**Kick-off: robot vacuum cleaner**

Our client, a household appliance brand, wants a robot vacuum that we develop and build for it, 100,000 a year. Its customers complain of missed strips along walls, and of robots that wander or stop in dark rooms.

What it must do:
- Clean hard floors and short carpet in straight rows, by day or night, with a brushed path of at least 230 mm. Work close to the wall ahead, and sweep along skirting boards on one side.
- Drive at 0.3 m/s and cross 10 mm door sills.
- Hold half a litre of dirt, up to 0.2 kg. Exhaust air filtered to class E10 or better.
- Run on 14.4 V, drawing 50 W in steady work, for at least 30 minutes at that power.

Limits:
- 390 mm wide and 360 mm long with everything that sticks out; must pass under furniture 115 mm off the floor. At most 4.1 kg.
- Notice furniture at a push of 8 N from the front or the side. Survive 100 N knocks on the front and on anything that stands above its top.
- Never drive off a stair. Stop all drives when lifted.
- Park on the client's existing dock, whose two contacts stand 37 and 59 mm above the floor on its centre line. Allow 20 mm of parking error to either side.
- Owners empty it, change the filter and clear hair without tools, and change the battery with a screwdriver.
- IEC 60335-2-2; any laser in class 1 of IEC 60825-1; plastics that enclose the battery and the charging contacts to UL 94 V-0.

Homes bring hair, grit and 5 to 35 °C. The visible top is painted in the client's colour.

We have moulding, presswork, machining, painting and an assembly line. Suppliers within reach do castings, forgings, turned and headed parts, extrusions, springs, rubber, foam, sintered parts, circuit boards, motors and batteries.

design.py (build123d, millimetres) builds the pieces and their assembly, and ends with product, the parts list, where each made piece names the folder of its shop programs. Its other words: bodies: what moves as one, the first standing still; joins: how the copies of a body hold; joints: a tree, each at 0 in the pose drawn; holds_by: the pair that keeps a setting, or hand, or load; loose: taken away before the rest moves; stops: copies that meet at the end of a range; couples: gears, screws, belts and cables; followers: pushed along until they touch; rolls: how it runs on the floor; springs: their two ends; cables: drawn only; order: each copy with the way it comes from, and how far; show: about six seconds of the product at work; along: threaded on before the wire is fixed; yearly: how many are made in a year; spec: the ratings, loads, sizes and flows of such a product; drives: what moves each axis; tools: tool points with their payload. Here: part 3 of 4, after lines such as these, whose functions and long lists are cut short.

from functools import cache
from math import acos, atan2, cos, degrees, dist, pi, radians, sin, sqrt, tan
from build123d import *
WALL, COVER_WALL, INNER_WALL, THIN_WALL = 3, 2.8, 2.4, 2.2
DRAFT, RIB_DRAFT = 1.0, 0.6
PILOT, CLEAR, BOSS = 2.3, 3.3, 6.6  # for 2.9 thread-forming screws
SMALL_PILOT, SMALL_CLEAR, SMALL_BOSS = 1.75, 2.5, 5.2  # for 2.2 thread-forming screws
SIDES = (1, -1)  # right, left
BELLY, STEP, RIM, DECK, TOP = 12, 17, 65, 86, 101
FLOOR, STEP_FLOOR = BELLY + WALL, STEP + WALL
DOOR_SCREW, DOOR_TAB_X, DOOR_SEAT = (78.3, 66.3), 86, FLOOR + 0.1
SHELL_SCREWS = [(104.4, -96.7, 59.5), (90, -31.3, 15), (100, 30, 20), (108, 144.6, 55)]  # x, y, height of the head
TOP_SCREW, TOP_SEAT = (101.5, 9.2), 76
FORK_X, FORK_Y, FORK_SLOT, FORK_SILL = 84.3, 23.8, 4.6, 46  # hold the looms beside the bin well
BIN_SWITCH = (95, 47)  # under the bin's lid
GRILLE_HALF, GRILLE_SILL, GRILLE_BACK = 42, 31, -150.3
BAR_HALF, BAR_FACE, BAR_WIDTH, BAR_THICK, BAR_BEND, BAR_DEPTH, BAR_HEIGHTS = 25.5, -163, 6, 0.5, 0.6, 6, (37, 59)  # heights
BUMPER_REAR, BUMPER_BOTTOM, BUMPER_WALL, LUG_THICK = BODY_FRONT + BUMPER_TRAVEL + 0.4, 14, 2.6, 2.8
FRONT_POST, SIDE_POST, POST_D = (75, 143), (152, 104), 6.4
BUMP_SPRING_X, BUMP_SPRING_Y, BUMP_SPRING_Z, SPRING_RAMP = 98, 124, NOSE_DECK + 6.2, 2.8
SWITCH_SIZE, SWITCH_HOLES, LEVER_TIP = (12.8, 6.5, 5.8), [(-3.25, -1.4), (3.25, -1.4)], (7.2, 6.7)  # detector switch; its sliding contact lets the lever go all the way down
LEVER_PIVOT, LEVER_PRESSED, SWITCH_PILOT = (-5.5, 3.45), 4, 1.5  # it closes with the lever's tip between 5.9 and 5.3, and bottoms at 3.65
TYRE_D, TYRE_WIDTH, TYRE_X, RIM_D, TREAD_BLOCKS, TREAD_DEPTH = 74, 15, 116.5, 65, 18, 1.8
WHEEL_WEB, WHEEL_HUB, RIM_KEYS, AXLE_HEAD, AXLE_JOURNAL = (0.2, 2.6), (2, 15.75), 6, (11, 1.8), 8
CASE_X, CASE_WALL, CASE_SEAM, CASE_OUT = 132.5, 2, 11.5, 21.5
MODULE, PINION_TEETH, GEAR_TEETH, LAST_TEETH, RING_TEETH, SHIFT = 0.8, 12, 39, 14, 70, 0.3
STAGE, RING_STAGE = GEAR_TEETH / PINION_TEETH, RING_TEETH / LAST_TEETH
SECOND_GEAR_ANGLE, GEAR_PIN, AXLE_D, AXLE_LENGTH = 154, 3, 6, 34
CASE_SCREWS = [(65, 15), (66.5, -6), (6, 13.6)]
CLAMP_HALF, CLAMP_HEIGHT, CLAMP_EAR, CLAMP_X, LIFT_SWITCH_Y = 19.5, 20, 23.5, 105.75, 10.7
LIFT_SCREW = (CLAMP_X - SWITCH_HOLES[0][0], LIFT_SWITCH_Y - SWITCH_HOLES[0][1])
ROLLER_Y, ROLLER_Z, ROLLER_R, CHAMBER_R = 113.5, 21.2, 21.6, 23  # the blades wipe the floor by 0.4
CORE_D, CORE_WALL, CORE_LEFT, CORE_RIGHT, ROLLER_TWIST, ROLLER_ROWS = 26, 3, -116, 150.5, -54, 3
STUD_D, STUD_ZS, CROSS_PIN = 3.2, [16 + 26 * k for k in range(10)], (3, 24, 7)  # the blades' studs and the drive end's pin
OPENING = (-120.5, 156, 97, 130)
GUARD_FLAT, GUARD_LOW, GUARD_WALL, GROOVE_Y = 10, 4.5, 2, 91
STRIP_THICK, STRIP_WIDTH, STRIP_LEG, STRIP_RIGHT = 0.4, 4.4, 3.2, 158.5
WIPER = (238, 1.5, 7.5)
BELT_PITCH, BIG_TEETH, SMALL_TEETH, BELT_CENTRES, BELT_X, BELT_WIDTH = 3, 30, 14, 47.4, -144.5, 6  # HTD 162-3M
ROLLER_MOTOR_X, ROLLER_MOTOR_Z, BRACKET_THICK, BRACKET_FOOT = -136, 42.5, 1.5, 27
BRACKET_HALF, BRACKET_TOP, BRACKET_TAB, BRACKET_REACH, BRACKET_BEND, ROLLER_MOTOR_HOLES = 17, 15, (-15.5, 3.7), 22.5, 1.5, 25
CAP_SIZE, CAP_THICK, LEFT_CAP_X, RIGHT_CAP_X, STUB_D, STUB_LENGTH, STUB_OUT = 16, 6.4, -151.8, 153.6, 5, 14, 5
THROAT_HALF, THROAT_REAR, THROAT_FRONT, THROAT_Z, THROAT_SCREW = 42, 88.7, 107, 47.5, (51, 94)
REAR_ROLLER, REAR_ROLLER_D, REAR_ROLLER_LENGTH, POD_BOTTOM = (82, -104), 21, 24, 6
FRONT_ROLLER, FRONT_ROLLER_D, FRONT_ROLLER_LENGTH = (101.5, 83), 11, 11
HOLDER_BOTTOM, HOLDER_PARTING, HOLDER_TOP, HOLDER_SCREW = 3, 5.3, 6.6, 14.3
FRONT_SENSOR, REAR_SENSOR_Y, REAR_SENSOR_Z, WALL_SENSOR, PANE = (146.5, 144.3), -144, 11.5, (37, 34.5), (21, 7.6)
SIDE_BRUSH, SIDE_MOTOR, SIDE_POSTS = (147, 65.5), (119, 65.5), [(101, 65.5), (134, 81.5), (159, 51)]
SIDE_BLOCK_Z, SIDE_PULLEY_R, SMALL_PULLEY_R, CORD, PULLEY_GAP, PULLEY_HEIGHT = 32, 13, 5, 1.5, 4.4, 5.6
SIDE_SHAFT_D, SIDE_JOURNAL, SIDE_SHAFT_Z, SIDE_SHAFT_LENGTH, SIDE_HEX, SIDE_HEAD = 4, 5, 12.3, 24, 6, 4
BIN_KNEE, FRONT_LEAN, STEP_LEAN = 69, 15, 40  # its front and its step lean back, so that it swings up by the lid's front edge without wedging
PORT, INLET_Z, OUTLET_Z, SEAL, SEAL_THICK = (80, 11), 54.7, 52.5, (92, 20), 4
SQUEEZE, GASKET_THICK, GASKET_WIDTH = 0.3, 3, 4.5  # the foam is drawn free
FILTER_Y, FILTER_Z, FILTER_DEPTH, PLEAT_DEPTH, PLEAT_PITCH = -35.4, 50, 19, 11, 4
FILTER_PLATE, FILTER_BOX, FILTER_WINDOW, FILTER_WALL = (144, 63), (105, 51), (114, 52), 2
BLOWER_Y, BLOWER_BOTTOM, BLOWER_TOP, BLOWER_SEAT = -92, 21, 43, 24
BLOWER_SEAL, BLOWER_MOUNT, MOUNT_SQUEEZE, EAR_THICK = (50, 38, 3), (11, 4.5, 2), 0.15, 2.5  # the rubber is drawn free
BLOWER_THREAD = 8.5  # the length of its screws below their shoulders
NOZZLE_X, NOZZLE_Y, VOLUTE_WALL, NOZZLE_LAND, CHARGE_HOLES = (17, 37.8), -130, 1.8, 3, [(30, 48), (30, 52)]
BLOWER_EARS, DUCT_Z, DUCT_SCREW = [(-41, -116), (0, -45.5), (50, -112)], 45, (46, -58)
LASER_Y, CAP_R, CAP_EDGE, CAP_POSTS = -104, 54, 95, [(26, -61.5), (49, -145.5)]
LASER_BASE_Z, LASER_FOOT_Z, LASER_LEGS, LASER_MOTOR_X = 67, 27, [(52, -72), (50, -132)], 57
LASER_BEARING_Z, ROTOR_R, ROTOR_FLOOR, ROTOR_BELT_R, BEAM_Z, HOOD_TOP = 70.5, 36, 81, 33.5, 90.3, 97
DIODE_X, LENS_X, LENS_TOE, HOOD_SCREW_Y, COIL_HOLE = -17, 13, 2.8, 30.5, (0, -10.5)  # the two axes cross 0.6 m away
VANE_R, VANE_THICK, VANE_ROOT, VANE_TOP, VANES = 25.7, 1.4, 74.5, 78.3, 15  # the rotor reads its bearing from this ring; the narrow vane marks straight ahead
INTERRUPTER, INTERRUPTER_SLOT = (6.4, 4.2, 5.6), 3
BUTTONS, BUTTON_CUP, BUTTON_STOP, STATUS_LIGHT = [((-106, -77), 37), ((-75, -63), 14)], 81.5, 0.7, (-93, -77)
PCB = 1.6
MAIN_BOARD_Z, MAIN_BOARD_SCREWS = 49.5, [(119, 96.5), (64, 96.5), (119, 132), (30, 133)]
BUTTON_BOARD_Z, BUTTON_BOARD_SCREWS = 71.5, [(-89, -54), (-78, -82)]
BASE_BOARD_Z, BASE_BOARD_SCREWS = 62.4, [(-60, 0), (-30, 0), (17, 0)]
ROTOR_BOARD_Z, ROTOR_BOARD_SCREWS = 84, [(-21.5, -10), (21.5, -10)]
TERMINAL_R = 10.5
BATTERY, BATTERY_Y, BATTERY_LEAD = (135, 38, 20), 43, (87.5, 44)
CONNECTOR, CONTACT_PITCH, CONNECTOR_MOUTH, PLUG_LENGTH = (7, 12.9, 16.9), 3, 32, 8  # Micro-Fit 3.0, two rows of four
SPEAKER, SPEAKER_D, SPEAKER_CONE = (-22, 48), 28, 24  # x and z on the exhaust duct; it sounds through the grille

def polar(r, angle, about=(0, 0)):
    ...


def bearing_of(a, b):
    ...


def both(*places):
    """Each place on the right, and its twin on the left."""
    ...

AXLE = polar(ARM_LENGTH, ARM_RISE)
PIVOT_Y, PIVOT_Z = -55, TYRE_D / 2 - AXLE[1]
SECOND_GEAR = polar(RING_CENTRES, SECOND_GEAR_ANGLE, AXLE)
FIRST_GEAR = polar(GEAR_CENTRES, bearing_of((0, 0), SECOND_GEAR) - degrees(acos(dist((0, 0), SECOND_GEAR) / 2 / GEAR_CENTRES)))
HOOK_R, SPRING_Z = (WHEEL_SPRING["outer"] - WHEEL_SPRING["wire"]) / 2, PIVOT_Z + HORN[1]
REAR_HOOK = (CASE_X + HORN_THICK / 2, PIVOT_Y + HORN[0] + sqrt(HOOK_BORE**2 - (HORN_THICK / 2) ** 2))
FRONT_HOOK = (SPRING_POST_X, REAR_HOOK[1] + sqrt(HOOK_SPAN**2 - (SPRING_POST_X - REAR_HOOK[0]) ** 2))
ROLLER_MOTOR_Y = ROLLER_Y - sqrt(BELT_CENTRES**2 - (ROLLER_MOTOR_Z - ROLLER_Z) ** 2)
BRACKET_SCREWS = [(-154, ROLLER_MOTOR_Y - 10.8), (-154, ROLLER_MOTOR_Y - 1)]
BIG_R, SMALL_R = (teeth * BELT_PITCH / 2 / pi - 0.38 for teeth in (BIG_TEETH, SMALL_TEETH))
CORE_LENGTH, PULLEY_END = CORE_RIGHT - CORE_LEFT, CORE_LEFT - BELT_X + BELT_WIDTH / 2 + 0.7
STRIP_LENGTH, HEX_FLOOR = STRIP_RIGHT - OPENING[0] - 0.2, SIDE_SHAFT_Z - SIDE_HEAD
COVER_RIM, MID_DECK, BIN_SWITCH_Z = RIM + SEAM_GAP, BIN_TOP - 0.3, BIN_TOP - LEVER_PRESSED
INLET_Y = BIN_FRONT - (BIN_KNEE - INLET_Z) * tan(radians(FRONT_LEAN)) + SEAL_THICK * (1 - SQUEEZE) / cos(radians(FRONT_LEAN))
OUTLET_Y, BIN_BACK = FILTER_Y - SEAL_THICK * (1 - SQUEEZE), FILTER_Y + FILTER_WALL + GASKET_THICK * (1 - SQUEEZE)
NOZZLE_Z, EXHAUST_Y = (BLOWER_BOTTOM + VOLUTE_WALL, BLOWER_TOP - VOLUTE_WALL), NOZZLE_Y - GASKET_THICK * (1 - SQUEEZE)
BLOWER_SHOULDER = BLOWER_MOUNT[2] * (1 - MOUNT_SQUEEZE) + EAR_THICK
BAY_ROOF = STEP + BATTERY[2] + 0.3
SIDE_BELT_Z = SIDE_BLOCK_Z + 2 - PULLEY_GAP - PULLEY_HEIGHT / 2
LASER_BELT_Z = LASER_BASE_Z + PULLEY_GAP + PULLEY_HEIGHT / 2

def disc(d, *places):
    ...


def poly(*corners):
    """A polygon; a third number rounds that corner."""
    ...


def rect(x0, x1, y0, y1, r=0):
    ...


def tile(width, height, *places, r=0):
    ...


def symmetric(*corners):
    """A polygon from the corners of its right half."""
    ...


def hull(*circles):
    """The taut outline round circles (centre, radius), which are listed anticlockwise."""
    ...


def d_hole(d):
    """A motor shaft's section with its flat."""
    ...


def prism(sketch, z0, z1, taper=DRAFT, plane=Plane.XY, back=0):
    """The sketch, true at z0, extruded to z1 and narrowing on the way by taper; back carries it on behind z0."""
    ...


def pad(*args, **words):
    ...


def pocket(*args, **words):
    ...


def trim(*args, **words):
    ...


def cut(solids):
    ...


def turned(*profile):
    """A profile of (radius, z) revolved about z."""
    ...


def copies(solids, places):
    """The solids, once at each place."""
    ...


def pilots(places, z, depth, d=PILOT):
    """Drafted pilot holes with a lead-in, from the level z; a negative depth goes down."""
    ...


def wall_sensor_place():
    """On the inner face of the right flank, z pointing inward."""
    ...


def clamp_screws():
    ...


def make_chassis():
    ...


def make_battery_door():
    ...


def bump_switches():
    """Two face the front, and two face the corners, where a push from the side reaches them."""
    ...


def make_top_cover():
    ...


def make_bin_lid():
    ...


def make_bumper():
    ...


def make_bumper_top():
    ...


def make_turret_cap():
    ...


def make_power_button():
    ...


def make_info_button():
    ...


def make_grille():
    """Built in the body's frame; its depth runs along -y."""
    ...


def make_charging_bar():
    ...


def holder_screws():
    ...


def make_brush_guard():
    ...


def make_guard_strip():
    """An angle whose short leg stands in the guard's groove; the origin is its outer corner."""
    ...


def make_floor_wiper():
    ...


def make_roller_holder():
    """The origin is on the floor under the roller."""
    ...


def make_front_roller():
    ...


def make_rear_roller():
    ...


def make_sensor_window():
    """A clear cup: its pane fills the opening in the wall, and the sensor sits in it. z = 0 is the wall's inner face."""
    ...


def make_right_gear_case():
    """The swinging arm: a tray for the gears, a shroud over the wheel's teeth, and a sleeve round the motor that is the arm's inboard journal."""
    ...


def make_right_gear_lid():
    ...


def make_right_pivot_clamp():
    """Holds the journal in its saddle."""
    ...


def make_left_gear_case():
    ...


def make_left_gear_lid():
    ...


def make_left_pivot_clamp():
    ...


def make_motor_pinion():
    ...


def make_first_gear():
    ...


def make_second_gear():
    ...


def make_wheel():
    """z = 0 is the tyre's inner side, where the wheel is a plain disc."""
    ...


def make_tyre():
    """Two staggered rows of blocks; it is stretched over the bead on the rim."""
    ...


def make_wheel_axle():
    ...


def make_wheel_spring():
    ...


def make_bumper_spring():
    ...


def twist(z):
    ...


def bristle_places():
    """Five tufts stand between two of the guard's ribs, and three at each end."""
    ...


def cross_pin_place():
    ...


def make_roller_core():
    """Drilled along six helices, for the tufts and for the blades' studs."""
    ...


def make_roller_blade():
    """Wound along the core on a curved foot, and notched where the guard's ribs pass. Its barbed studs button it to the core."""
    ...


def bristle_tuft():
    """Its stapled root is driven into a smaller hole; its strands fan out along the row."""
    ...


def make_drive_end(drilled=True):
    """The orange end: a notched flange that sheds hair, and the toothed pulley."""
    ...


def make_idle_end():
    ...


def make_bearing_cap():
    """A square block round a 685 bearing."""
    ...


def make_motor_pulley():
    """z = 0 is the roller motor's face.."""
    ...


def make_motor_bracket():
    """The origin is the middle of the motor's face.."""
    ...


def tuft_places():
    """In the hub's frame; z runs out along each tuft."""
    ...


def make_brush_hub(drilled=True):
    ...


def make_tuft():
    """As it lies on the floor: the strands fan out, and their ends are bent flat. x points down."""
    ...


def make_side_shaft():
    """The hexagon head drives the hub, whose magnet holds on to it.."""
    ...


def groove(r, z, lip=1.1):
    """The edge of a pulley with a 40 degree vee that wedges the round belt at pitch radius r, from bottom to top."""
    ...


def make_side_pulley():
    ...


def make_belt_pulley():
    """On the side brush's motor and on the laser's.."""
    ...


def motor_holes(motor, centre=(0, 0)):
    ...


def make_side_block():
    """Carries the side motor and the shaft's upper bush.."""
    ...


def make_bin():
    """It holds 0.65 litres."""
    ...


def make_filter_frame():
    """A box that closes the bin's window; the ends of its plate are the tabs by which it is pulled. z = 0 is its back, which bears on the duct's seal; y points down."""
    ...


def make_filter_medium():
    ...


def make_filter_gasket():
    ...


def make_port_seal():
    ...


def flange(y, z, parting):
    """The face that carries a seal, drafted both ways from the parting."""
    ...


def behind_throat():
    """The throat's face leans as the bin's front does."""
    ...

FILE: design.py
@cache
def make_throat():
    """The elbow from the roller chamber's chimney to the bin."""
    roof, half, rise = INLET_Z + PORT[1] / 2 + 0.3, SEAL[0] / 2 + 0.2, SEAL[1] / 2 * cos(radians(FRONT_LEAN))
    with BuildPart() as room:
        pad(rect(-THROAT_HALF, THROAT_HALF, THROAT_REAR, THROAT_FRONT), THROAT_Z, roof)
        fillet(room.edges().group_by(Axis.Z)[-1].sort_by(Axis.Y)[-1], 8)
    with BuildPart() as part:
        pad(rect(-THROAT_HALF - 2.2, THROAT_HALF + 2.2, INLET_Y, THROAT_FRONT + 2.2), THROAT_Z, roof + 2)
        fillet(part.edges().group_by(Axis.Z)[-1].sort_by(Axis.Y)[-1], 10)
        pad(rect(-half, half, INLET_Y - 4, INLET_Y + 4.4), THROAT_Z, INLET_Z + rise, RIB_DRAFT)
        pad(rect(-half, half, INLET_Y - 4, INLET_Y), THROAT_Z, INLET_Z - rise, RIB_DRAFT)
        pad(tile(2 * THROAT_SCREW[0] + 8, 8, (0, THROAT_SCREW[1]), r=3.5), THROAT_Z, THROAT_Z + 2.2, 0)
        cut(behind_throat())
        cut(room.part)
        cut(throat_mouth())
        pocket(disc(CLEAR, *both(THROAT_SCREW)), THROAT_Z, THROAT_Z + 3, 0)
    return part.part


def throat_mouth():
    return prism(tile(*PORT, (0, INLET_Z), r=2), -INLET_Y, -THROAT_REAR - 0.7, plane=Plane.XZ, back=3)


def duct_plan(inset=0):
    return hull(((PORT[0] / 2 - 8, OUTLET_Y - 4), 10.2 - inset), ((8 - PORT[0] / 2, OUTLET_Y - 4), 10.2 - inset), ((0, BLOWER_Y), 27 - inset))


def duct_bore():
    with BuildPart() as body:
        pad(symmetric((PORT[0] / 2, OUTLET_Y + 1), (PORT[0] / 2 - 0.1, OUTLET_Y - 6), (PORT[0] / 2 - 0.2, OUTLET_Y - 7)) + (duct_plan(2.3) - rect(-60, 60, OUTLET_Y - 6.5, 0)), DUCT_Z, RIM, 0)
        trim(tile(120, PORT[1], (0, OUTLET_Z)), -OUTLET_Y, 130, RIB_DRAFT, Plane.XZ, back=1)
    return body.part


@cache
def make_blower_duct():
    """From the filter to the blower's eye."""
    with BuildPart() as part:
        pad(duct_plan(), DUCT_Z, OUTLET_Z + PORT[1] / 2 + 1.8)
        add(flange(OUTLET_Y - 1, OUTLET_Z, DUCT_Z))
        pad(tile(2 * DUCT_SCREW[0] + 8, 9, (0, DUCT_SCREW[1]), r=4), DUCT_Z, DUCT_Z + 2, 0)
        pocket(rect(-60, 60, OUTLET_Y, 0), 30, 70, 0)
        cut(duct_bore())
        pocket(disc(38, (0, BLOWER_Y)) + disc(CLEAR, *both(DUCT_SCREW)), DUCT_Z, DUCT_Z + 3, 0)
    return part.part


def nozzle(grow=0):
    """The blower's outlet, seen along y."""
    return rect(NOZZLE_X[0] - grow, NOZZLE_X[1] + grow, NOZZLE_Z[0] - grow, NOZZLE_Z[1] + grow)


def chute(grow=0):
    """The ramp that lifts the blower's jet to the height of the grille; with grow, its walls."""
    low, high = NOZZLE_Z[0] - grow, NOZZLE_Z[1] + grow
    side = poly((EXHAUST_Y, high + 1), (EXHAUST_Y, low - 1), (EXHAUST_Y - 1, low - 1), (GRILLE_BACK + 2.4 - grow / 2, GRILLE_SILL + 3 - grow), (GRILLE_BACK + 2.4 - grow / 2, high + 1))
    return prism(nozzle(grow), -EXHAUST_Y, -GRILLE_BACK, RIB_DRAFT, Plane.XZ)[0] & prism(side, 0, GRILLE_HALF + 5, 0, Plane.YZ)[0]


@cache
def make_exhaust_duct():
    """From the blower's nozzle to the grille, into which its spigot is bonded. Its depth runs along -y."""
    front, back = -EXHAUST_Y, -GRILLE_BACK
    section = lambda inset: rect(inset - GRILLE_HALF, GRILLE_HALF - inset, GRILLE_SILL - 0.2 + inset, RIM + 0.2 - inset)
    with BuildPart() as part:
        pad(section(0.9), front, back, RIB_DRAFT, Plane.XZ)
        pad(section(2.15), back, back + 3, plane=Plane.XZ)
        add(chute(NOZZLE_LAND))
        pocket(section(3.6), back + 3, front + THIN_WALL, RIB_DRAFT, Plane.XZ)
        cut(chute())
        pad(disc(SPEAKER_D + 3.4, SPEAKER) - disc(SPEAKER_D + 0.3, SPEAKER), front, front - 1.5, plane=Plane.XZ)  # locates the speaker
        pocket(disc(SPEAKER_CONE, SPEAKER), front, front + 3, -DRAFT, Plane.XZ)
        pocket(disc(1.6, *CHARGE_HOLES), front, front + 3, 0, Plane.XZ)
    return part.part


def nozzle_size(grow=0):
    return NOZZLE_X[1] - NOZZLE_X[0] + 2 * grow, NOZZLE_Z[1] - NOZZLE_Z[0] + 2 * grow


@cache
def make_nozzle_seal():
    with BuildPart() as part:
        pad(tile(*nozzle_size(NOZZLE_LAND), r=2) - tile(*nozzle_size(), r=1), 0, GASKET_THICK, 0)
    return part.part


def washer(outer, bore, thick):
    with BuildPart() as part:
        pad(disc(outer) - disc(bore), 0, thick, 0)
    return part.part


@cache
def make_blower_seal():
    return washer(*BLOWER_SEAL)


@cache
def make_blower_mount():
    return washer(*BLOWER_MOUNT)


# ================================================================ Laser turret
def laser_legs():
    return [(x, y - LASER_Y) for x, y in both(*LASER_LEGS)]

@cache
def make_laser_base():
    z, top, bearing, motor = LASER_BASE_Z, LASER_BASE_Z + 2, LASER_BEARING_Z, (LASER_MOTOR_X, 0)
    with BuildPart() as part:
        pad(disc(2 * ROTOR_R + 4) + [hull(((0, 0), 16), (leg, 7)) for leg in laser_legs()] + hull(((0, 0), 20), (motor, 14)) + hull(((0, 0), 7), (BASE_BOARD_SCREWS[0], 4)), z, top, 0)
        pad(disc(2 * ROTOR_R + 3.6) - disc(2 * ROTOR_R + 0.2), top, top + 3)
        add(turned((0, top), (14, top), (13.9, bearing), (12.43, bearing), (12.35, bearing + 6.4), (12, bearing + 7), (0, bearing + 7)))  # the 6805 bearing is bonded on it
        inner, outer, pitch = VANE_R - VANE_THICK / 2, VANE_R + VANE_THICK / 2, 360 / VANES
        add(turned((inner - 0.17, top), (outer + 0.17, top), (outer, VANE_TOP), (inner, VANE_TOP)))
        sector = lambda a, b: poly(polar(inner - 1, a), polar(outer + 1, a), polar(outer + 1, b), polar(inner - 1, b))
        pocket(Sketch() + [sector(180 + pitch * (k + (0.5 if k else 0.25)), 180 + pitch * (k + 1)) for k in range(VANES)], VANE_ROOT, VANE_TOP, -DRAFT)
        pad(disc(10.6, *laser_legs()), z, LASER_FOOT_Z, RIB_DRAFT)
        pad(disc(SMALL_BOSS, *BASE_BOARD_SCREWS), z, BASE_BOARD_Z + PCB, 0)
        pocket(disc(7.2, *laser_legs()), top, LASER_FOOT_Z + 2, RIB_DRAFT)
        pocket(disc(CLEAR, *laser_legs()), LASER_FOOT_Z, LASER_FOOT_Z + 2, 0)
        pocket(disc(20.4), bearing, bearing + 7, -RIB_DRAFT)
        pocket(disc(18), bearing, z, -DRAFT)
        pocket(disc(6.6, motor) + disc(2.3, *motor_holes(LASER_MOTOR, motor)), z, top, 0)
        cut(pilots(BASE_BOARD_SCREWS, BASE_BOARD_Z + PCB, 5, SMALL_PILOT))
    return part.part


def optics():
    """The places of the laser diode and of the lens; z is the line of sight."""
    return Pos(DIODE_X, 10, BEAM_Z) * Rot(-90, 0, 0), Pos(LENS_X, 13, BEAM_Z) * Rot(0, 0, LENS_TOE) * Rot(-90, 0, 0)


def hood_screws():
    return [(0, way * HOOD_SCREW_Y) for way in SIDES]


@cache
def make_laser_rotor():
    floor, bearing, z = ROTOR_FLOOR - 2, LASER_BEARING_Z, LASER_BELT_Z
    with BuildPart() as part:
        add(turned((4.8, bearing - 0.5), (6.42, bearing - 0.5), (6.52, floor), (16.9, floor), (17, bearing + 7), (18.57, bearing + 7), (18.7, bearing + 0.5), (19, bearing), (20.5, bearing), (20.65, floor), (ROTOR_BELT_R - 2.7, floor),
                   (ROTOR_BELT_R - 2.6, z - 2.8), *groove(ROTOR_BELT_R, z), (ROTOR_BELT_R + 1.1, floor), (ROTOR_R - 0.04, floor), (ROTOR_R, ROTOR_FLOOR), (4.65, ROTOR_FLOOR)))
        pad(disc(SMALL_BOSS, *ROTOR_BOARD_SCREWS), ROTOR_FLOOR, ROTOR_BOARD_Z)
        pad(disc(SMALL_BOSS, *hood_screws()), ROTOR_FLOOR, HOOD_TOP - 4, RIB_DRAFT)
        for place, d in zip(optics(), (6, 9)):  # two cradles each
            seat_plane = Pos(place.position.X, place.position.Y) * Rot(0, 0, 0 if d == 6 else LENS_TOE)
            add(copies(prism(tile(d + 3.4, 2, (0, 3), (0, 11)), ROTOR_FLOOR, BEAM_Z - 0.3, RIB_DRAFT), [seat_plane]))
            cut(copies(prism(disc(d + 0.06), 0, 14, 0), [place]))
        pocket(disc(3, COIL_HOLE) + tile(INTERRUPTER[0] + 0.1, INTERRUPTER[1] + 0.1, (-VANE_R, 0)), floor, ROTOR_FLOOR, 0)
        cut(pilots(ROTOR_BOARD_SCREWS, ROTOR_BOARD_Z, floor - ROTOR_BOARD_Z, SMALL_PILOT) + pilots(hood_screws(), HOOD_TOP - 4, -10, SMALL_PILOT))
    return part.part


def hood_windows():
    return prism(rect(DIODE_X - 4, DIODE_X + 4, 24, 40) + rect(LENS_X - 7, LENS_X + 5, 24, 40), BEAM_Z + 4.3, ROTOR_FLOOR - 1, -DRAFT)


@cache
def make_laser_hood():
    with BuildPart() as room:
        pad(disc(2 * ROTOR_R - 3.2), ROTOR_FLOOR, HOOD_TOP - 1.6)
        pocket(disc(8.4, *hood_screws()), HOOD_TOP - 4, HOOD_TOP, 0)
    with BuildPart() as part:
        pad(disc(2 * ROTOR_R), ROTOR_FLOOR, HOOD_TOP)
        fillet(part.edges().group_by(Axis.Z)[-1], 1.2)
        cut(room.part)
        cut(hood_windows())
        pocket(disc(4.8, *hood_screws()), HOOD_TOP - 2.2, HOOD_TOP, 0)
        pocket(disc(SMALL_CLEAR, *hood_screws()), HOOD_TOP - 5, HOOD_TOP, 0)
    return part.part


# ================================================================ Bare boards: outline and holes.
MAIN_BOARD_HALF = [(58, 113), (58, 92), (124, 92), (124, 137), (99, 137), (99, 148)]
MAIN_BOARD_TONGUE = [(102, 92), (102, 79.5), (124, 79.5)]  # brings the cover's socket under the hatch
MAIN_BOARD = ([*MAIN_BOARD_HALF[:2], *MAIN_BOARD_TONGUE, *MAIN_BOARD_HALF[3:], *[(-x, y) for x, y in MAIN_BOARD_HALF[::-1]]], [(x, y, 3.2) for x, y in both(*MAIN_BOARD_SCREWS)])
BUTTON_BOARD = ([(-116, -86), (-73, -86), (-65, -74), (-65, -49), (-116, -49)], [(x, y, 2.4) for x, y in BUTTON_BOARD_SCREWS])
BASE_BOARD = ([(-78, -17), (-38, -17), (-38, -11), (22, -11), (22, 11), (-38, 11), (-38, 17), (-78, 17)], [(x, y, 2.4) for x, y in BASE_BOARD_SCREWS])
ROTOR_BOARD = ([(-27, -15), (-15, -26), (15, -26), (27, -15), (27, 8), (-27, 8)], [(x, y, 2.4) for x, y in ROTOR_BOARD_SCREWS])
ENCODER_BOARD = ([(-13, -6), (-6, -12), (6, -12), (13, -6), (13, 6), (8, 13), (8, 29), (-8, 29), (-8, 13), (-13, 6)], [(0, 0, 10.4)])
TERMINAL_HOLES = [(x, y, 1.5) for x, y in both((TERMINAL_R, 0))]
BOARD_CORNER = 1.5


def bare_board(outline, holes):
    with BuildPart() as part:
        pad(poly(*[(x, y, BOARD_CORNER) for x, y in outline]), 0, PCB, 0)
        for x, y, d in holes:
            pocket(disc(d, (x, y)), 0, PCB, 0)
    return part.part


@cache
def make_main_board():
    return bare_board(*MAIN_BOARD)


@cache
def make_button_board():
    return bare_board(*BUTTON_BOARD)


@cache
def make_laser_base_board():
    return bare_board(*BASE_BOARD)


@cache
def make_laser_rotor_board():
    return bare_board(*ROTOR_BOARD)


@cache
def make_encoder_board():
    return bare_board(ENCODER_BOARD[0], ENCODER_BOARD[1] + TERMINAL_HOLES)


# ================================================================ Bought parts
@cache
def screw(d, length, head_d, head, point):
    with BuildPart() as part:
        tip = 0.2 * d if point > 1 else d - 1.2 * point
        add(turned((0, -length), (tip / 2, -length), (d / 2, point - length), (d / 2, 0), (head_d / 2, 0), (head_d / 2, 0.55 * head), (0.32 * head_d, head), (0, head)))
        pocket(tile(0.5 * head_d, 0.12 * head_d) + tile(0.12 * head_d, 0.5 * head_d), head, 0.45 * head, 0)
    return part.part


def blower_screw():
    """Its shoulder seats on the boss, and so sets the squeeze of the rubber under the blower's ear.."""
    with BuildPart() as part:
        add(screw(2.9, BLOWER_SHOULDER + BLOWER_THREAD, 7, 2.4, 2.3))
        pad(disc(BLOWER_MOUNT[1]), 0, -BLOWER_SHOULDER, 0)
    return part.part


def dowel(d, length):
    return turned((0, 0), (0.4 * d, 0), (d / 2, d / 10), (d / 2, length - d / 10), (0.4 * d, length), (0, length))


# Brushed motors: can diameter and length, boss diameter and height, shaft diameter and length, screw size and spacing, tail shaft
WHEEL_MOTOR = (27.7, 38, 10, 2, 2.3, CASE_SEAM, 2.5, 16, 7)
ROLLER_MOTOR = (35.8, 50, 13, 4, 3.2, 13.3, 3, ROLLER_MOTOR_HOLES, 7)
SIDE_BRUSH_MOTOR = (24.4, 30.8, 6.4, 1.7, 2, PULLEY_GAP + PULLEY_HEIGHT, 3, 17, 0)
LASER_MOTOR = (24.4, 12.3, 6.4, 1.7, 2, PULLEY_GAP + PULLEY_HEIGHT, 2, 16, 0)
MOTOR_THREAD = 4.2


def motor_can(d, length, boss_d, boss, shaft, reach, thread, spacing, tail):
    """z = 0 is the mounting face."""
    with BuildPart() as part:
        add(turned((shaft / 2 + 0.03, boss), (boss_d / 2, boss), (boss_d / 2, 0), (d / 2, 0, 0.8), (d / 2, -length), (5, -length), (5, -length - 2 * bool(tail) - 0.5), (shaft / 2 + 0.03, -length - 2 * bool(tail) - 0.5)))
        pocket(disc(d - 5), -MOTOR_THREAD - 0.6, 2 - length, 0)
        pocket(disc(thread, *[(0, way * spacing / 2) for way in SIDES]), 0, -MOTOR_THREAD, 0)
        pad(disc(1.2, *both((TERMINAL_R, 0))), -length, -length - 3.2, 0)
    return part.part


def motor_rotor(d, length, boss_d, boss, shaft, reach, thread, spacing, tail):
    with BuildPart() as part:
        pad(disc(shaft), -length - tail, reach - 9 if reach > 12.5 else reach - 6, 0)
        pad(d_hole(shaft), 0, reach, 0)
        pad(disc(d - 6), -MOTOR_THREAD - 0.7, 2.1 - length, 0)
    return part.part


def motor_threads(motor):
    thread, spacing = motor[6:8]
    return [{"male": False, "d": thread, "pitch": {2: 0.4, 2.5: 0.45, 3: 0.5}[thread], "from": [0, way * spacing / 2, 0], "to": [0, way * spacing / 2, -MOTOR_THREAD]} for way in SIDES]


def bearing_rings(bore, outside, width, split):
    return washer(split, bore, width), washer(outside, split + 0.06, width)


def round_belt(a, ra, b, rb):
    path = hull((a, ra), (b, rb)).face().outer_wire()
    with BuildPart() as part:
        sweep(Plane(path @ 0, z_dir=path % 0) * disc(CORD), path)
    return part.part


def toothed_belt():
    """In the plane of y and z; it lies on the tips of the teeth."""
    loop = lambda off: hull(((ROLLER_Y, ROLLER_Z), BIG_R + off), ((ROLLER_MOTOR_Y, ROLLER_MOTOR_Z), SMALL_R + off))
    with BuildPart() as part:
        pad(loop(1.2) - loop(0.02), -BELT_WIDTH / 2, BELT_WIDTH / 2, 0, Plane.YZ)
    return part.part


def switch_body():
    with BuildPart() as part:
        pad(tile(*SWITCH_SIZE[:2]) - disc(2, *SWITCH_HOLES) - disc(0.96, LEVER_PIVOT), 0, SWITCH_SIZE[2], 0)
        pad(tile(0.9, 3, (-5, -4.5), (0, -4.5), (5, -4.5)), 2.7, 3.1, 0)
    return part.part


def switch_lever():
    (u, v), (x, y) = LEVER_PIVOT, LEVER_TIP
    with BuildPart() as part:
        pad(poly((u, v - 0.15), (x, y - 0.3), (x, y), (u, v + 0.15)) + disc(0.9, LEVER_PIVOT), 0.9, 4.9, 0)
    return part.part


def tact_base():
    with BuildPart() as part:
        pad(tile(12, 12), 0, 3.5, 0)
        cut(turned((0, 1.7), (4.1, 1.7), (4.1, 2.8), (3.55, 2.8), (3.55, 3.5), (0, 3.5)))
    return part.part


def tact_stem():
    with BuildPart() as part:
        add(turned((0, 2), (4, 2), (4, 2.8), (3.5, 2.8), (3.5, 4.3), (0, 4.3)))
        pad(tile(2.9, 2.9), 4.3, 5.5, 0)
        pad(tile(3.8, 3.8), 5.5, 7.3, 0)
    return part.part


def range_sensor():
    """An emitter and a receiver side by side, looking along -z."""
    with BuildPart() as part:
        pad(tile(PANE[0] + 1.15, PANE[1] - 0.05), 1.2, 9, 0)
        pad(disc(4.4, (-6, 0)) + tile(7, 4.4, (3.5, 0)), 1.2, 0.2, 0)
    return part.part


def volute(inset=0):
    """Opens clockwise from the tongue to the nozzle."""
    tongue, end, wall = 2 * inset - 66, NOZZLE_Y - BLOWER_Y - inset, VOLUTE_WALL - inset
    with BuildSketch() as sketch:
        with BuildLine():
            turn = [polar(35 + 1.5 * k - inset, tongue - (360 + tongue) * k / 6) for k in range(7)]
            for k in (0, 2, 4):
                ThreePointArc(*turn[k:k + 3])
            Polyline(turn[-1], (NOZZLE_X[1] + wall, end), (NOZZLE_X[0] - wall, end), turn[0])
        make_face()
    return sketch.sketch


def blower_housing():
    ears = [(x, y - BLOWER_Y) for x, y in BLOWER_EARS]
    ear_z = BLOWER_SEAT + BLOWER_SHOULDER - EAR_THICK
    with BuildPart() as part:
        pad(volute(), BLOWER_BOTTOM, BLOWER_TOP, 0)
        pad(Sketch() + [hull(((0.6 * x, 0.6 * y), 7), ((x, y), 4.4)) for x, y in ears], ear_z, ear_z + EAR_THICK, 0)
        pad(disc(40), BLOWER_BOTTOM, FLOOR + 1, 0)
        pocket(volute(VOLUTE_WALL), *NOZZLE_Z, 0)
        pocket(disc(36), BLOWER_TOP - 2, BLOWER_TOP, 0)
        pocket(disc(BLOWER_MOUNT[1] + 0.4, *ears), ear_z, ear_z + 3, 0)
        cut(turned((0, FLOOR + 2), (14, FLOOR + 2), (14, BLOWER_BOTTOM), (2.03, BLOWER_BOTTOM), (2.03, BLOWER_BOTTOM + 2), (0, BLOWER_BOTTOM + 2)))
    return part.part


def impeller():
    z = BLOWER_BOTTOM + 2.6
    with BuildPart() as part:
        add(turned((0, FLOOR + 2.1), (13.5, FLOOR + 2.1), (13.5, BLOWER_BOTTOM - 0.1), (2, BLOWER_BOTTOM - 0.1), (2, z), (31, z), (31, z + 1.4), (9, z + 1.4), (3, z + 8), (0, z + 8)))
        add(copies(prism(poly((15, 0), (16, 0), (25, 11), (26, 16), (24.6, 16), (23.9, 11.4)), z + 1, BLOWER_TOP - 3, 0), [Rot(0, 0, 40 * k) for k in range(9)]))
    return part.part


def speaker():
    """z = 0 is its face; behind it are the basket and the magnet."""
    r, cone = SPEAKER_D / 2, SPEAKER_CONE / 2
    return turned((0, 1.2), (5, 2), (cone, 0), (r, 0), (r, 2), (cone + 0.5, 2), (7, 3.8), (7, 5), (0, 5))


def battery_pack():
    """Four 18650 cells, two by two, and their protection board in a shrink sleeve."""
    length, width, height = BATTERY
    with BuildPart() as part:
        pad(tile(width, height, r=9), -length / 2, length / 2, 0, Plane.YZ)
    return part.part


def contact_ways():
    return disc(1.6, *both(*[(CONTACT_PITCH / 2, (k - 1.5) * CONTACT_PITCH) for k in range(4)]))


def battery_socket():
    """Its flange and ears hold it in the bay's roof; the plug's latch hooks over the catch on its side."""
    (w, l, h), z, above = CONNECTOR, CONNECTOR_MOUTH, BAY_ROOF + INNER_WALL + 0.05
    with BuildPart() as part:
        pad(tile(w, l), z, z + h, 0)
        pad(tile(w, l + 3), BAY_ROOF - 1.2, BAY_ROOF, 0)
        pad(symmetric((l / 2 + 0.55, above), (l / 2, above + 3)), -1.5, 1.5, 0, Plane.YZ)
        pad(poly((-w / 2, z + 0.3), (-w / 2, z + 2), (-w / 2 - 0.7, z + 2)), -1.5, 1.5, 0, Plane.XZ)
        pocket(tile(w - 1.4, l - 1.4), z, z + 6, 0)
        pocket(contact_ways(), z, z + h, 0)
    return part.part


def battery_plug():
    (w, l, h), z = CONNECTOR, CONNECTOR_MOUTH
    x = -w / 2
    latch = poly((x, z - 7), (x, z - 6), (x - 0.9, z - 6), (x - 0.9, z + 2.05), (x - 0.2, z + 2.05), (x - 0.9, z + 3.4), (x - 1.9, z + 3.4), (x - 1.9, z - 7))
    with BuildPart() as part:
        pad(tile(w, l), z - PLUG_LENGTH, z, 0)
        pad(tile(w - 1.5, l - 1.5), z, z + 5.9, 0)
        pad(latch, -1.5, 1.5, 0, Plane.XZ)
        pocket(contact_ways(), z - PLUG_LENGTH, z + 6, 0)
    return part.part


def photo_interrupter():
    """z = 0 is the underside of its two ears; its fork hangs over the ring of vanes."""
    width, thick, height = INTERRUPTER
    with BuildPart() as part:
        pad(tile(width, thick + 3), 0, 1, 0)
        pad(tile(width, thick), 0, -height, 0)
        pocket(tile(INTERRUPTER_SLOT, thick), -1.8, -height, 0)
    return part.part


def line_camera():
    with BuildPart() as part:
        pad(tile(16, 9), -2.4, 0, 0)
        add(turned((0, 0), (4.5, 0), (4.5, 15), (3.5, 15), (3.5, 14), (0, 14.5)))
    return part.part


# ================================================================ Places of the copies
FLIP = Rot(180, 0, 0)
FORWARD, REARWARD = Rot(-90, 0, 0), Rot(90, 0, 0)  # turn z to +y, or to -y


def across(x, y, z):
    """A frame whose z runs to the right and whose x runs forward."""
    return Location(Plane(origin=(x, y, z), x_dir=(0, 1, 0), z_dir=(1, 0, 0)))


def arm(side):
    return across(side * CASE_X, PIVOT_Y, PIVOT_Z)


def on_arm(side, place=(0, 0), z=0, turn=0):
    """z points outboard on either side."""
    return arm(side) * Pos(*place, side * z) * Rot(0, 0, turn) * (FLIP if side < 0 else Pos())


def spring_place(side):
    """z runs from the end of the rear hook to the front one."""
    slant = 90 - bearing_of(REAR_HOOK, FRONT_HOOK)
    return Pos(side * REAR_HOOK[0], REAR_HOOK[1], SPRING_Z) * Rot(0, 0, -side * slant) * Pos(0, -HOOK_R) * FORWARD


def meshing(driver, phase, teeth, driven, driven_teeth):
    """The angle at which a gear's gaps meet its driver's teeth."""
    line = bearing_of(driver, driven)
    return line + 180 + 180 / driven_teeth - (phase - line) * teeth / driven_teeth


FIRST_PHASE = meshing((0, 0), 0, PINION_TEETH, FIRST_GEAR, GEAR_TEETH)
SECOND_PHASE = meshing(FIRST_GEAR, FIRST_PHASE, PINION_TEETH, SECOND_GEAR, GEAR_TEETH)
WHEEL_PHASE = SECOND_GEAR_ANGLE + (SECOND_PHASE - SECOND_GEAR_ANGLE) / RING_STAGE
BLADE_PHASE, TUFT_PHASE = -139, 32
ROLLER = across(CORE_LEFT, ROLLER_Y, ROLLER_Z) * Rot(0, 0, BLADE_PHASE)
ROLLER_ENDS = [across(LEFT_CAP_X, ROLLER_Y, ROLLER_Z) * FLIP, across(RIGHT_CAP_X, ROLLER_Y, ROLLER_Z)]
ROLLER_DRIVE = Location(Plane(origin=(ROLLER_MOTOR_X, ROLLER_MOTOR_Y, ROLLER_MOTOR_Z), x_dir=(0, 0, 1), z_dir=(-1, 0, 0)))
SIDE_DRIVE, BRUSH = Pos(*SIDE_MOTOR, SIDE_BLOCK_Z + 2) * FLIP, Pos(*SIDE_BRUSH) * Rot(0, 0, TUFT_PHASE)
TURRET, BLOWER = Pos(0, LASER_Y), Pos(0, BLOWER_Y)
LASER_DRIVE = TURRET * Pos(LASER_MOTOR_X, 0, LASER_BASE_Z)
FILTER = Pos(0, FILTER_Y, FILTER_Z) * FORWARD
SENSORS = [*(Pos(x, y, STEP_FLOOR) for x, y in both(FRONT_SENSOR)), Pos(0, REAR_SENSOR_Y, REAR_SENSOR_Z + WALL), wall_sensor_place()]
LIFT_SWITCHES = [Pos(CLAMP_X, PIVOT_Y + LIFT_SWITCH_Y, PIVOT_Z + CLAMP_HEIGHT + SWITCH_SIZE[2]) * FLIP, Pos(-CLAMP_X, PIVOT_Y + LIFT_SWITCH_Y, PIVOT_Z + CLAMP_HEIGHT) * Rot(0, 0, 180)]
SWITCHES = [*bump_switches(), *LIFT_SWITCHES, Pos(BIN_SWITCH[0], BIN_SWITCH[1] + SWITCH_SIZE[2] / 2, BIN_SWITCH_Z) * REARWARD]
LEVER_SWING, BIN_PRESS = (round(bearing_of(LEVER_PIVOT, LEVER_TIP) - bearing_of(LEVER_PIVOT, (LEVER_TIP[0], y)), 1) for y in (LEVER_PRESSED - 0.35, LEVER_PRESSED))
LEVER_ANGLES = 6 * [0] + [BIN_PRESS]  # the bin's lid holds its switch down
SWITCH_SCREWS = [*(place * Pos(*SWITCH_HOLES[0], SWITCH_SIZE[2]) for place in bump_switches()),
                 *(Pos(*place) for place in both((LIFT_SCREW[0], PIVOT_Y + LIFT_SCREW[1], PIVOT_Z + CLAMP_HEIGHT + SWITCH_SIZE[2])))]
ENCODERS = [on_arm(1, z=-WHEEL_MOTOR[1]) * Rot(0, 180, 0), on_arm(-1, z=-WHEEL_MOTOR[1]) * FLIP, ROLLER_DRIVE * Pos(0, 0, -ROLLER_MOTOR[1]) * FLIP]
KEYS = [Pos(*place, BUTTON_BOARD_Z + PCB) for place, d in BUTTONS]


def down(places, z):
    return [Pos(x, y, z) for x, y in places]


def up(places, z):
    return [Pos(x, y, z) * FLIP for x, y in places]


# Thread-forming screws, by what they hold
SCREWS = {
    "clamps": down(clamp_screws(), PIVOT_Z + WALL), "bracket": down(BRACKET_SCREWS, BRACKET_FOOT + BRACKET_THICK), "side block": down(SIDE_POSTS, SIDE_BLOCK_Z + 2),
    "duct": down(both(DUCT_SCREW), DUCT_Z + 2), "laser": down(both(*LASER_LEGS), LASER_FOOT_Z + 2), "throat": down(both(THROAT_SCREW), THROAT_Z + 2.2),
    "main board": down(both(*MAIN_BOARD_SCREWS), MAIN_BOARD_Z + PCB), "bumper": up(both(FRONT_POST, SIDE_POST), RIM - LUG_THICK),
    "shell": [Pos(*place) * FLIP for place in both(*SHELL_SCREWS)], "top": down(both(TOP_SCREW), TOP_SEAT + WALL), "door": up(both(DOOR_SCREW), DOOR_SEAT)}
SMALL_SCREWS = {
    "right lid": [on_arm(1, place, CASE_SEAM + 2.8) for place in CASE_SCREWS], "left lid": [on_arm(-1, place, CASE_SEAM + 2.8) for place in CASE_SCREWS],
    "cap": up(both(*CAP_POSTS), DECK - COVER_WALL), "hood": [TURRET * place for place in down(hood_screws(), HOOD_TOP - 2.2)]}
BOARD_SCREWS = {
    "buttons": up(BUTTON_BOARD_SCREWS, BUTTON_BOARD_Z), "base": [TURRET * place for place in up(BASE_BOARD_SCREWS, BASE_BOARD_Z)],
    "rotor": [TURRET * place for place in down(ROTOR_BOARD_SCREWS, ROTOR_BOARD_Z + PCB)]}

# Keyed sockets: x, y on their boards
SOCKETS = {
    "battery": (78.6, 96.5), "right wheel": (96, 96.5), "side motor": (106.5, 96.5), "right lift": (113, 104), "blower": (66, 105), "charge": (75.7, 105.1), "wall": (119, 112), "right drop": (117, 122), "cover": (113, 84.5),
    "laser": (-80, 96), "left wheel": (-98, 96), "left lift": (-110.5, 96), "roller": (-70, 105), "speaker": (-96, 104), "left drop": (-117, 122)}
BASE_SOCKETS = {"main": (-66, 12.5), "motor": (-72, -12), "coil": (-50, -12), "drop": (-61, -12)}
ROTOR_SOCKETS = {"coil": (0, -21), "diode": (-19, 3.5), "camera": (17, 3.5), "encoder": (-20.5, -2.6)}
BUTTON_SOCKET, ENCODER_SOCKET = (-106, -53), (0, 24)


if __name__ == "__main__":
    tapping, shouldered = screw(2.9, 9.5, 5.5, 2.4, 2.3), blower_screw()
    small_tapping, short_tapping = screw(2.2, 9.5, 4.2, 1.8, 1.75), screw(2.2, 6.5, 4.2, 1.8, 1.75)
    small_inner, small_outer = bearing_rings(STUB_D, 11, 5, 6.9)
    large_inner, large_outer = bearing_rings(25, 37, 7, 28.8)
    switch, lever, sensor, key, stem = switch_body(), switch_lever(), range_sensor(), tact_base(), tact_stem()
    wheel_can, wheel_rotor = motor_can(*WHEEL_MOTOR), motor_rotor(*WHEEL_MOTOR)
    magnet_disc, rear_pin, front_pin = washer(16, 2.3, 2.6), dowel(3, 32), dowel(2, 18)
    first_pin, second_pin = dowel(GEAR_PIN, 16), dowel(GEAR_PIN, 28)
    assembly = Compound(children=[
        Pos() * make_chassis(),  # Chassis-1
        Pos() * make_top_cover(),  # Top cover-1
        Pos() * make_turret_cap(),  # Turret cap-1
        Pos() * make_bumper(),  # Bumper-1
        Pos() * make_bumper_top(),  # Bumper top-1
        *[Pos(x, y, BUMP_SPRING_Z) * FORWARD * make_bumper_spring() for x, y in both((BUMP_SPRING_X, BUMP_SPRING_Y))],  # Bumper spring
        *[place * switch for place in SWITCHES],  # Microswitch
        *[place * Pos(*LEVER_PIVOT) * Rot(0, 0, -angle) * Pos(*LEVER_PIVOT).inverse() * lever for place, angle in zip(SWITCHES, LEVER_ANGLES)],  # Switch lever
        *[place * screw(1.9, 10, 3.6, 1.6, 1.5) for place in SWITCH_SCREWS],  # Switch screw
        Pos() * make_grille(),  # Grille-1
        *[Pos(0, BAR_FACE, z) * FORWARD * make_charging_bar() for z in BAR_HEIGHTS],  # Charging bar
        Pos() * make_battery_door(),  # Battery door-1
        Pos(0, BATTERY_Y, STEP + BATTERY[2] / 2) * battery_pack(),  # Battery-1
        Pos(*BATTERY_LEAD) * Rot(0, 0, 90) * battery_socket(),  # Battery socket-1
        Pos(*BATTERY_LEAD) * Rot(0, 0, 90) * battery_plug(),  # Battery plug-1
        *[place * make_sensor_window() for place in SENSORS],  # Sensor window
        *[place * sensor for place in SENSORS],  # Range sensor
        *[across(x, y, REAR_ROLLER_D / 2) * make_rear_roller() for x, y in both(REAR_ROLLER)],  # Rear roller
        *[across(x - 16, y, REAR_ROLLER_D / 2) * rear_pin for x, y in both(REAR_ROLLER)],  # Rear roller pin
        arm(1) * make_right_gear_case(),  # Right gear case-1
        arm(-1) * make_left_gear_case(),  # Left gear case-1
        arm(1) * make_right_gear_lid(),  # Right gear lid-1
        arm(-1) * make_left_gear_lid(),  # Left gear lid-1
        Pos(0, PIVOT_Y, PIVOT_Z) * make_right_pivot_clamp(),  # Right pivot clamp-1
        Pos(0, PIVOT_Y, PIVOT_Z) * make_left_pivot_clamp(),  # Left pivot clamp-1
        *[on_arm(side) * wheel_can for side in SIDES],  # Wheel motor
        *[on_arm(side) * wheel_rotor for side in SIDES],  # Wheel motor rotor
        *[on_arm(side, place, CASE_WALL) * screw(2.5, 5, 5, 2.1, 0.45) for side in SIDES for place in motor_holes(WHEEL_MOTOR)],  # Wheel motor screw
        *[on_arm(side) * make_motor_pinion() for side in SIDES],  # Motor pinion
        *[on_arm(side, FIRST_GEAR, 0, FIRST_PHASE) * make_first_gear() for side in SIDES],  # First gear
        *[on_arm(side, SECOND_GEAR, 0, SECOND_PHASE) * make_second_gear() for side in SIDES],  # Second gear
        *[on_arm(side, FIRST_GEAR, CASE_WALL / 2 + 0.1) * first_pin for side in SIDES],  # First gear pin
        *[on_arm(side, SECOND_GEAR, -8) * second_pin for side in SIDES],  # Second gear pin
        *[on_arm(side, AXLE, TYRE_X - CASE_X, WHEEL_PHASE) * make_wheel() for side in SIDES],  # Wheel
        *[on_arm(side, AXLE, TYRE_X - CASE_X, WHEEL_PHASE) * make_tyre() for side in SIDES],  # Tyre
        *[on_arm(side, AXLE, TYRE_X + AXLE_HEAD[1] - CASE_X) * make_wheel_axle() for side in SIDES],  # Wheel axle
        *[spring_place(side) * make_wheel_spring() for side in SIDES],  # Wheel spring
        *[place * make_encoder_board() for place in ENCODERS],  # Encoder board
        *[place * Pos(0, 0, 3.4) * magnet_disc for place in ENCODERS[:2]],  # Wheel magnet disc
        ENCODERS[2] * Pos(0, 0, 3.4) * washer(16, ROLLER_MOTOR[4], 2.6),  # Roller magnet disc-1
        ROLLER * make_roller_core(),  # Roller core-1
        *[ROLLER * Rot(0, 0, 360 / ROLLER_ROWS * k) * make_roller_blade() for k in range(ROLLER_ROWS)],  # Roller blade
        *[ROLLER * place * bristle_tuft() for place in bristle_places()],  # Roller tuft
        ROLLER * Rot(0, 0, 90 / ROLLER_ROWS + twist(CROSS_PIN[2])) * FLIP * make_drive_end(),  # Drive end-1
        ROLLER * cross_pin_place() * Pos(0, 0, -CROSS_PIN[1] / 2) * washer(CROSS_PIN[0], CROSS_PIN[0] - 1.2, CROSS_PIN[1]),  # Cross pin-1
        ROLLER * Pos(0, 0, CORE_LENGTH) * make_idle_end(),  # Idle end-1
        *[place * Pos(0, 0, STUB_OUT - STUB_LENGTH) * dowel(STUB_D, STUB_LENGTH) for place in ROLLER_ENDS],  # Roller stub
        *[place * small_inner for place in ROLLER_ENDS],  # Roller bearing inner
        *[place * small_outer for place in ROLLER_ENDS],  # Roller bearing outer
        *[place * make_bearing_cap() for place in ROLLER_ENDS],  # Bearing cap
        Pos(ROLLER_MOTOR_X, ROLLER_MOTOR_Y, ROLLER_MOTOR_Z) * make_motor_bracket(),  # Motor bracket-1
        ROLLER_DRIVE * motor_can(*ROLLER_MOTOR),  # Roller motor-1
        ROLLER_DRIVE * motor_rotor(*ROLLER_MOTOR),  # Roller motor rotor-1
        *[ROLLER_DRIVE * Pos(0, way * ROLLER_MOTOR_HOLES / 2, BRACKET_THICK) * screw(3, 5, 5.6, 2.4, 0.5) for way in SIDES],  # Roller motor screw
        ROLLER_DRIVE * make_motor_pulley(),  # Motor pulley-1
        Pos(BELT_X, 0, 0) * toothed_belt(),  # Roller belt-1
        Pos() * make_brush_guard(),  # Brush guard-1

        Pos(OPENING[0] + 0.1, OPENING[2] - STRIP_WIDTH, GUARD_LOW - STRIP_THICK) * make_guard_strip(),  # Guard strip-1
        Pos(0, GROOVE_Y + WIPER[1] / 2 + 0.05, GUARD_LOW + 3 - WIPER[2] / 2) * make_floor_wiper(),  # Floor wiper-1
        *[Pos(x, y) * make_roller_holder() for x, y in both(FRONT_ROLLER)],  # Roller holder
        *[across(x, y, FRONT_ROLLER_D / 2) * make_front_roller() for x, y in both(FRONT_ROLLER)],  # Front roller
        *[across(x - 9, y, FRONT_ROLLER_D / 2) * front_pin for x, y in both(FRONT_ROLLER)],  # Front roller pin
        *[place * small_tapping for place in up(holder_screws(), HOLDER_BOTTOM + 2)],  # Holder screw
        BRUSH * make_brush_hub(),  # Brush hub-1
        *[BRUSH * place * make_tuft() for place in tuft_places()],  # Tuft
        BRUSH * Pos(0, 0, HEX_FLOOR - 4) * turned((0, 0), (2.5, 0), (2.5, 4), (0, 4)),  # Brush magnet-1
        BRUSH * Pos(0, 0, SIDE_SHAFT_Z) * make_side_shaft(),  # Side shaft-1
        Pos(*SIDE_BRUSH, SIDE_BELT_Z) * make_side_pulley(),  # Side pulley-1
        Pos() * make_side_block(),  # Side block-1
        SIDE_DRIVE * motor_can(*SIDE_BRUSH_MOTOR),  # Side motor-1
        SIDE_DRIVE * motor_rotor(*SIDE_BRUSH_MOTOR),  # Side motor rotor-1
        Pos(0, 0, SIDE_BELT_Z) * round_belt(SIDE_MOTOR, SMALL_PULLEY_R, SIDE_BRUSH, SIDE_PULLEY_R),  # Side belt-1
        *[place * Pos(0, 0, PULLEY_GAP + PULLEY_HEIGHT / 2) * make_belt_pulley() for place in (SIDE_DRIVE, LASER_DRIVE)],  # Belt pulley
        *[SIDE_DRIVE * Pos(x, y, 2) * screw(3, 5, 5.6, 2.4, 0.5) for x, y in motor_holes(SIDE_BRUSH_MOTOR)],  # Side motor screw
        *[LASER_DRIVE * Pos(x, y, 2) * screw(2, 4, 4, 1.6, 0.4) for x, y in motor_holes(LASER_MOTOR)],  # Laser motor screw
        Pos() * make_throat(),  # Throat-1
        Pos() * make_bin(),  # Bin-1
        Pos() * make_bin_lid(),  # Bin lid-1
        FILTER * make_filter_frame(),  # Filter frame-1
        FILTER * make_filter_medium(),  # Filter medium-1
        FILTER * Pos(0, 0, FILTER_WALL) * make_filter_gasket(),  # Filter gasket-1
        Pos(0, INLET_Y, INLET_Z) * Rot(-FRONT_LEAN, 0, 0) * REARWARD * make_port_seal(),  # Port seal-1
        Pos(0, OUTLET_Y, OUTLET_Z) * FORWARD * make_port_seal(),  # Port seal-2
        Pos() * make_blower_duct(),  # Blower duct-1
        BLOWER * Pos(0, 0, DUCT_Z - BLOWER_SEAL[2]) * make_blower_seal(),  # Blower seal-1
        Pos() * make_exhaust_duct(),  # Exhaust duct-1
        Pos(sum(NOZZLE_X) / 2, EXHAUST_Y, sum(NOZZLE_Z) / 2) * FORWARD * make_nozzle_seal(),  # Nozzle seal-1
        BLOWER * blower_housing(),  # Blower-1
        BLOWER * impeller(),  # Impeller-1
        *[place * make_blower_mount() for place in down(BLOWER_EARS, BLOWER_SEAT)],  # Blower mount
        *[place * shouldered for place in down(BLOWER_EARS, BLOWER_SEAT + BLOWER_SHOULDER)],  # Blower screw
        TURRET * make_laser_base(),  # Laser base-1
        TURRET * make_laser_rotor(),  # Laser rotor-1
        TURRET * make_laser_hood(),  # Laser hood-1
        TURRET * Pos(0, 0, LASER_BEARING_Z) * large_inner,  # Laser bearing inner-1
        TURRET * Pos(0, 0, LASER_BEARING_Z) * large_outer,  # Laser bearing outer-1
        TURRET * Pos(0, 0, LASER_BEARING_Z) * washer(20.34, 17.4, 6),  # Primary coil-1
        TURRET * Pos(0, 0, LASER_BEARING_Z) * washer(16, 13.04, 6),  # Secondary coil-1
        TURRET * optics()[0] * turned((0, 0), (3, 0), (3, 16), (1.5, 16), (1.5, 15), (0, 15)),  # Laser diode-1
        TURRET * optics()[1] * line_camera(),  # Line camera-1
        TURRET * Pos(-VANE_R, 0, ROTOR_FLOOR) * photo_interrupter(),  # Photo interrupter-1
        LASER_DRIVE * motor_can(*LASER_MOTOR),  # Laser motor-1
        LASER_DRIVE * motor_rotor(*LASER_MOTOR),  # Laser motor rotor-1
        TURRET * Pos(0, 0, LASER_BELT_Z) * round_belt((0, 0), ROTOR_BELT_R, (LASER_MOTOR_X, 0), SMALL_PULLEY_R),  # Laser belt-1
        TURRET * Pos(0, 0, BASE_BOARD_Z) * make_laser_base_board(),  # Laser base board-1
        TURRET * Pos(0, 0, ROTOR_BOARD_Z) * make_laser_rotor_board(),  # Laser rotor board-1
        Pos(0, 0, MAIN_BOARD_Z) * make_main_board(),  # Main board-1
        Pos(0, 0, BUTTON_BOARD_Z) * make_button_board(),  # Button board-1
        *[place * key for place in KEYS],  # Key switch
        *[place * stem for place in KEYS],  # Key stem
        Pos(*BUTTONS[0][0], DECK) * make_power_button(),  # Power button-1
        Pos(*BUTTONS[1][0], DECK) * make_info_button(),  # Info button-1
        Pos(SPEAKER[0], EXHAUST_Y, SPEAKER[1]) * FORWARD * speaker(),  # Speaker-1
        *[place * tapping for places in SCREWS.values() for place in places],  # Screw
        *[place * small_tapping for places in SMALL_SCREWS.values() for place in places],  # Small screw
        *[place * short_tapping for places in BOARD_SCREWS.values() for place in places],  # Board screw
    ])


# ================================================================ The product
def made(name, material, finish, **more):
    return {name: {"folder": name.lower().replace(" ", "_"), "material": material, "finish": finish, **more}}


def bought(name, what, material=None, finish=None, grams=None, **more):
    words = {"bought": what, "material": material, "finish": finish, "grams": grams, **more}
    return {name: {key: value for key, value in words.items() if value is not None}}


def motor(name, what, sizes, grams):
    return bought(name, what, "steel", "zinc steel", round(0.65 * grams), threads=motor_threads(sizes)) | bought(f"{name} rotor", what, "steel", "steel", round(0.35 * grams))


def each(name, *numbers):
    return [f"{name}-{n}" for n in numbers]


def screws(name, table, key):
    before = sum(len(table[k]) for k in list(table)[:list(table).index(key)])
    return each(name, *range(before + 1, before + len(table[key]) + 1))


def put(names, way=None, travel=30, **more):
    return {"put": [names] if isinstance(names, str) else names, **({"from": way, "travel": travel} if way else {}), **more}


def group(name, *steps):
    return {"group": name, "steps": list(steps)}


def hinge(name, on, at, axis, moves=None, **more):
    return {"name": name, "type": "hinge", "on": on, "moves": moves or name, "at": list(at), "axis": axis, **more}


def loom(d, colours, *points, first=(0, 0, 0), last=(2, 0, 0), stagger=(0, 0, 0)):
    """Wires of diameter d in a round bundle through points (x, y, z), or (body, x, y, z) off the frame. At the ends they fan out to their terminals' pitches, first and last; stagger takes every second wire to a plug's other row."""
    stops = [point if len(point) == 4 else ("frame", *point) for point in points]
    spots = [Vector(stop[1:]) for stop in stops]
    runs = [(b - a).normalized() for a, b in zip(spots, spots[1:])]
    ways = [(a + b).normalized() for a, b in zip(runs[:1] + runs, runs + runs[-1:])]
    sides, side, colours, wires = [], Vector(1, 0.3, 0.2), colours.split(), []
    for way in ways:
        side = (side - way * side.dot(way)).normalized()
        sides.append(side)
    spread = 0.52 * d / sin(pi / len(colours)) if len(colours) > 1 else 0
    for k, colour in enumerate(colours):
        (u, v), pin = polar(spread, 360 * k / len(colours)), k - (len(colours) - 1) / 2
        line = [spot + side * u + way.cross(side) * v for spot, way, side in zip(spots, ways, sides)]
        line = [spots[0] + Vector(first) * pin, *line[1:-1], spots[-1] + Vector(last) * pin + Vector(stagger) * (k % 2)]
        wires.append({"d": d, "finish": f"{colour} plastic", "through": [[stop[0], [round(c, 2) for c in spot], [round(c, 3) for c in way]] for stop, spot, way in zip(stops, line, ways)]})
    return wires


def in_fork(side, z):
    return side * FORK_X, FORK_Y, z


def switch_wires(place, *points, last=(2, 0, 0)):
    """From a switch's common and open terminals."""
    start, lead = ((place * Pos(-2.5, y, SWITCH_SIZE[2] / 2)).position for y in (-6, -10))
    return loom(0.9, "yellow black", tuple(start), tuple(lead), *points, first=tuple(Plane(place).x_dir * 5), last=last)


def battery_wire(k, colour):
    """From the pack through its plug and the socket in the bay's roof; k counts the main board's pins from the middle."""
    x, y = BATTERY_LEAD[0] + CONTACT_PITCH * (abs(k) - 1.5), BATTERY_LEAD[1] + CONTACT_PITCH * (0.5 if k > 0 else -0.5)
    low, high = CONNECTOR_MOUTH - PLUG_LENGTH, CONNECTOR_MOUTH + CONNECTOR[2]
    slack = [(BATTERY[0] / 2, 54, 28 + 1.5 * k), (73, 55, 28 + 1.5 * k), (78, 60.5, 27 + 1.5 * k), (83 + k, 59.5, 23 + 1.2 * k), (x - 1, y + 7, 18)]
    return loom(1.3, colour, *slack, (x, y, low - 3), (x, y, low + 1), (x, y, high - 1), (x, y, high + 1.5),
                (88 + 1.5 * k, 54, 54.5), (88 + 1.5 * k, 66, 54), (86 + 1.5 * k, 82, 56), (80 + 2.2 * k, 92, 61.5), socket("battery", 2.5 * k))


def socket(name, along=0, row=0):
    return SOCKETS[name][0] + along, SOCKETS[name][1] + row, MAIN_BOARD_Z + PCB + 5.5


def base_socket(name):
    return BASE_SOCKETS[name][0], BASE_SOCKETS[name][1] + LASER_Y, BASE_BOARD_Z + PCB + 5.5
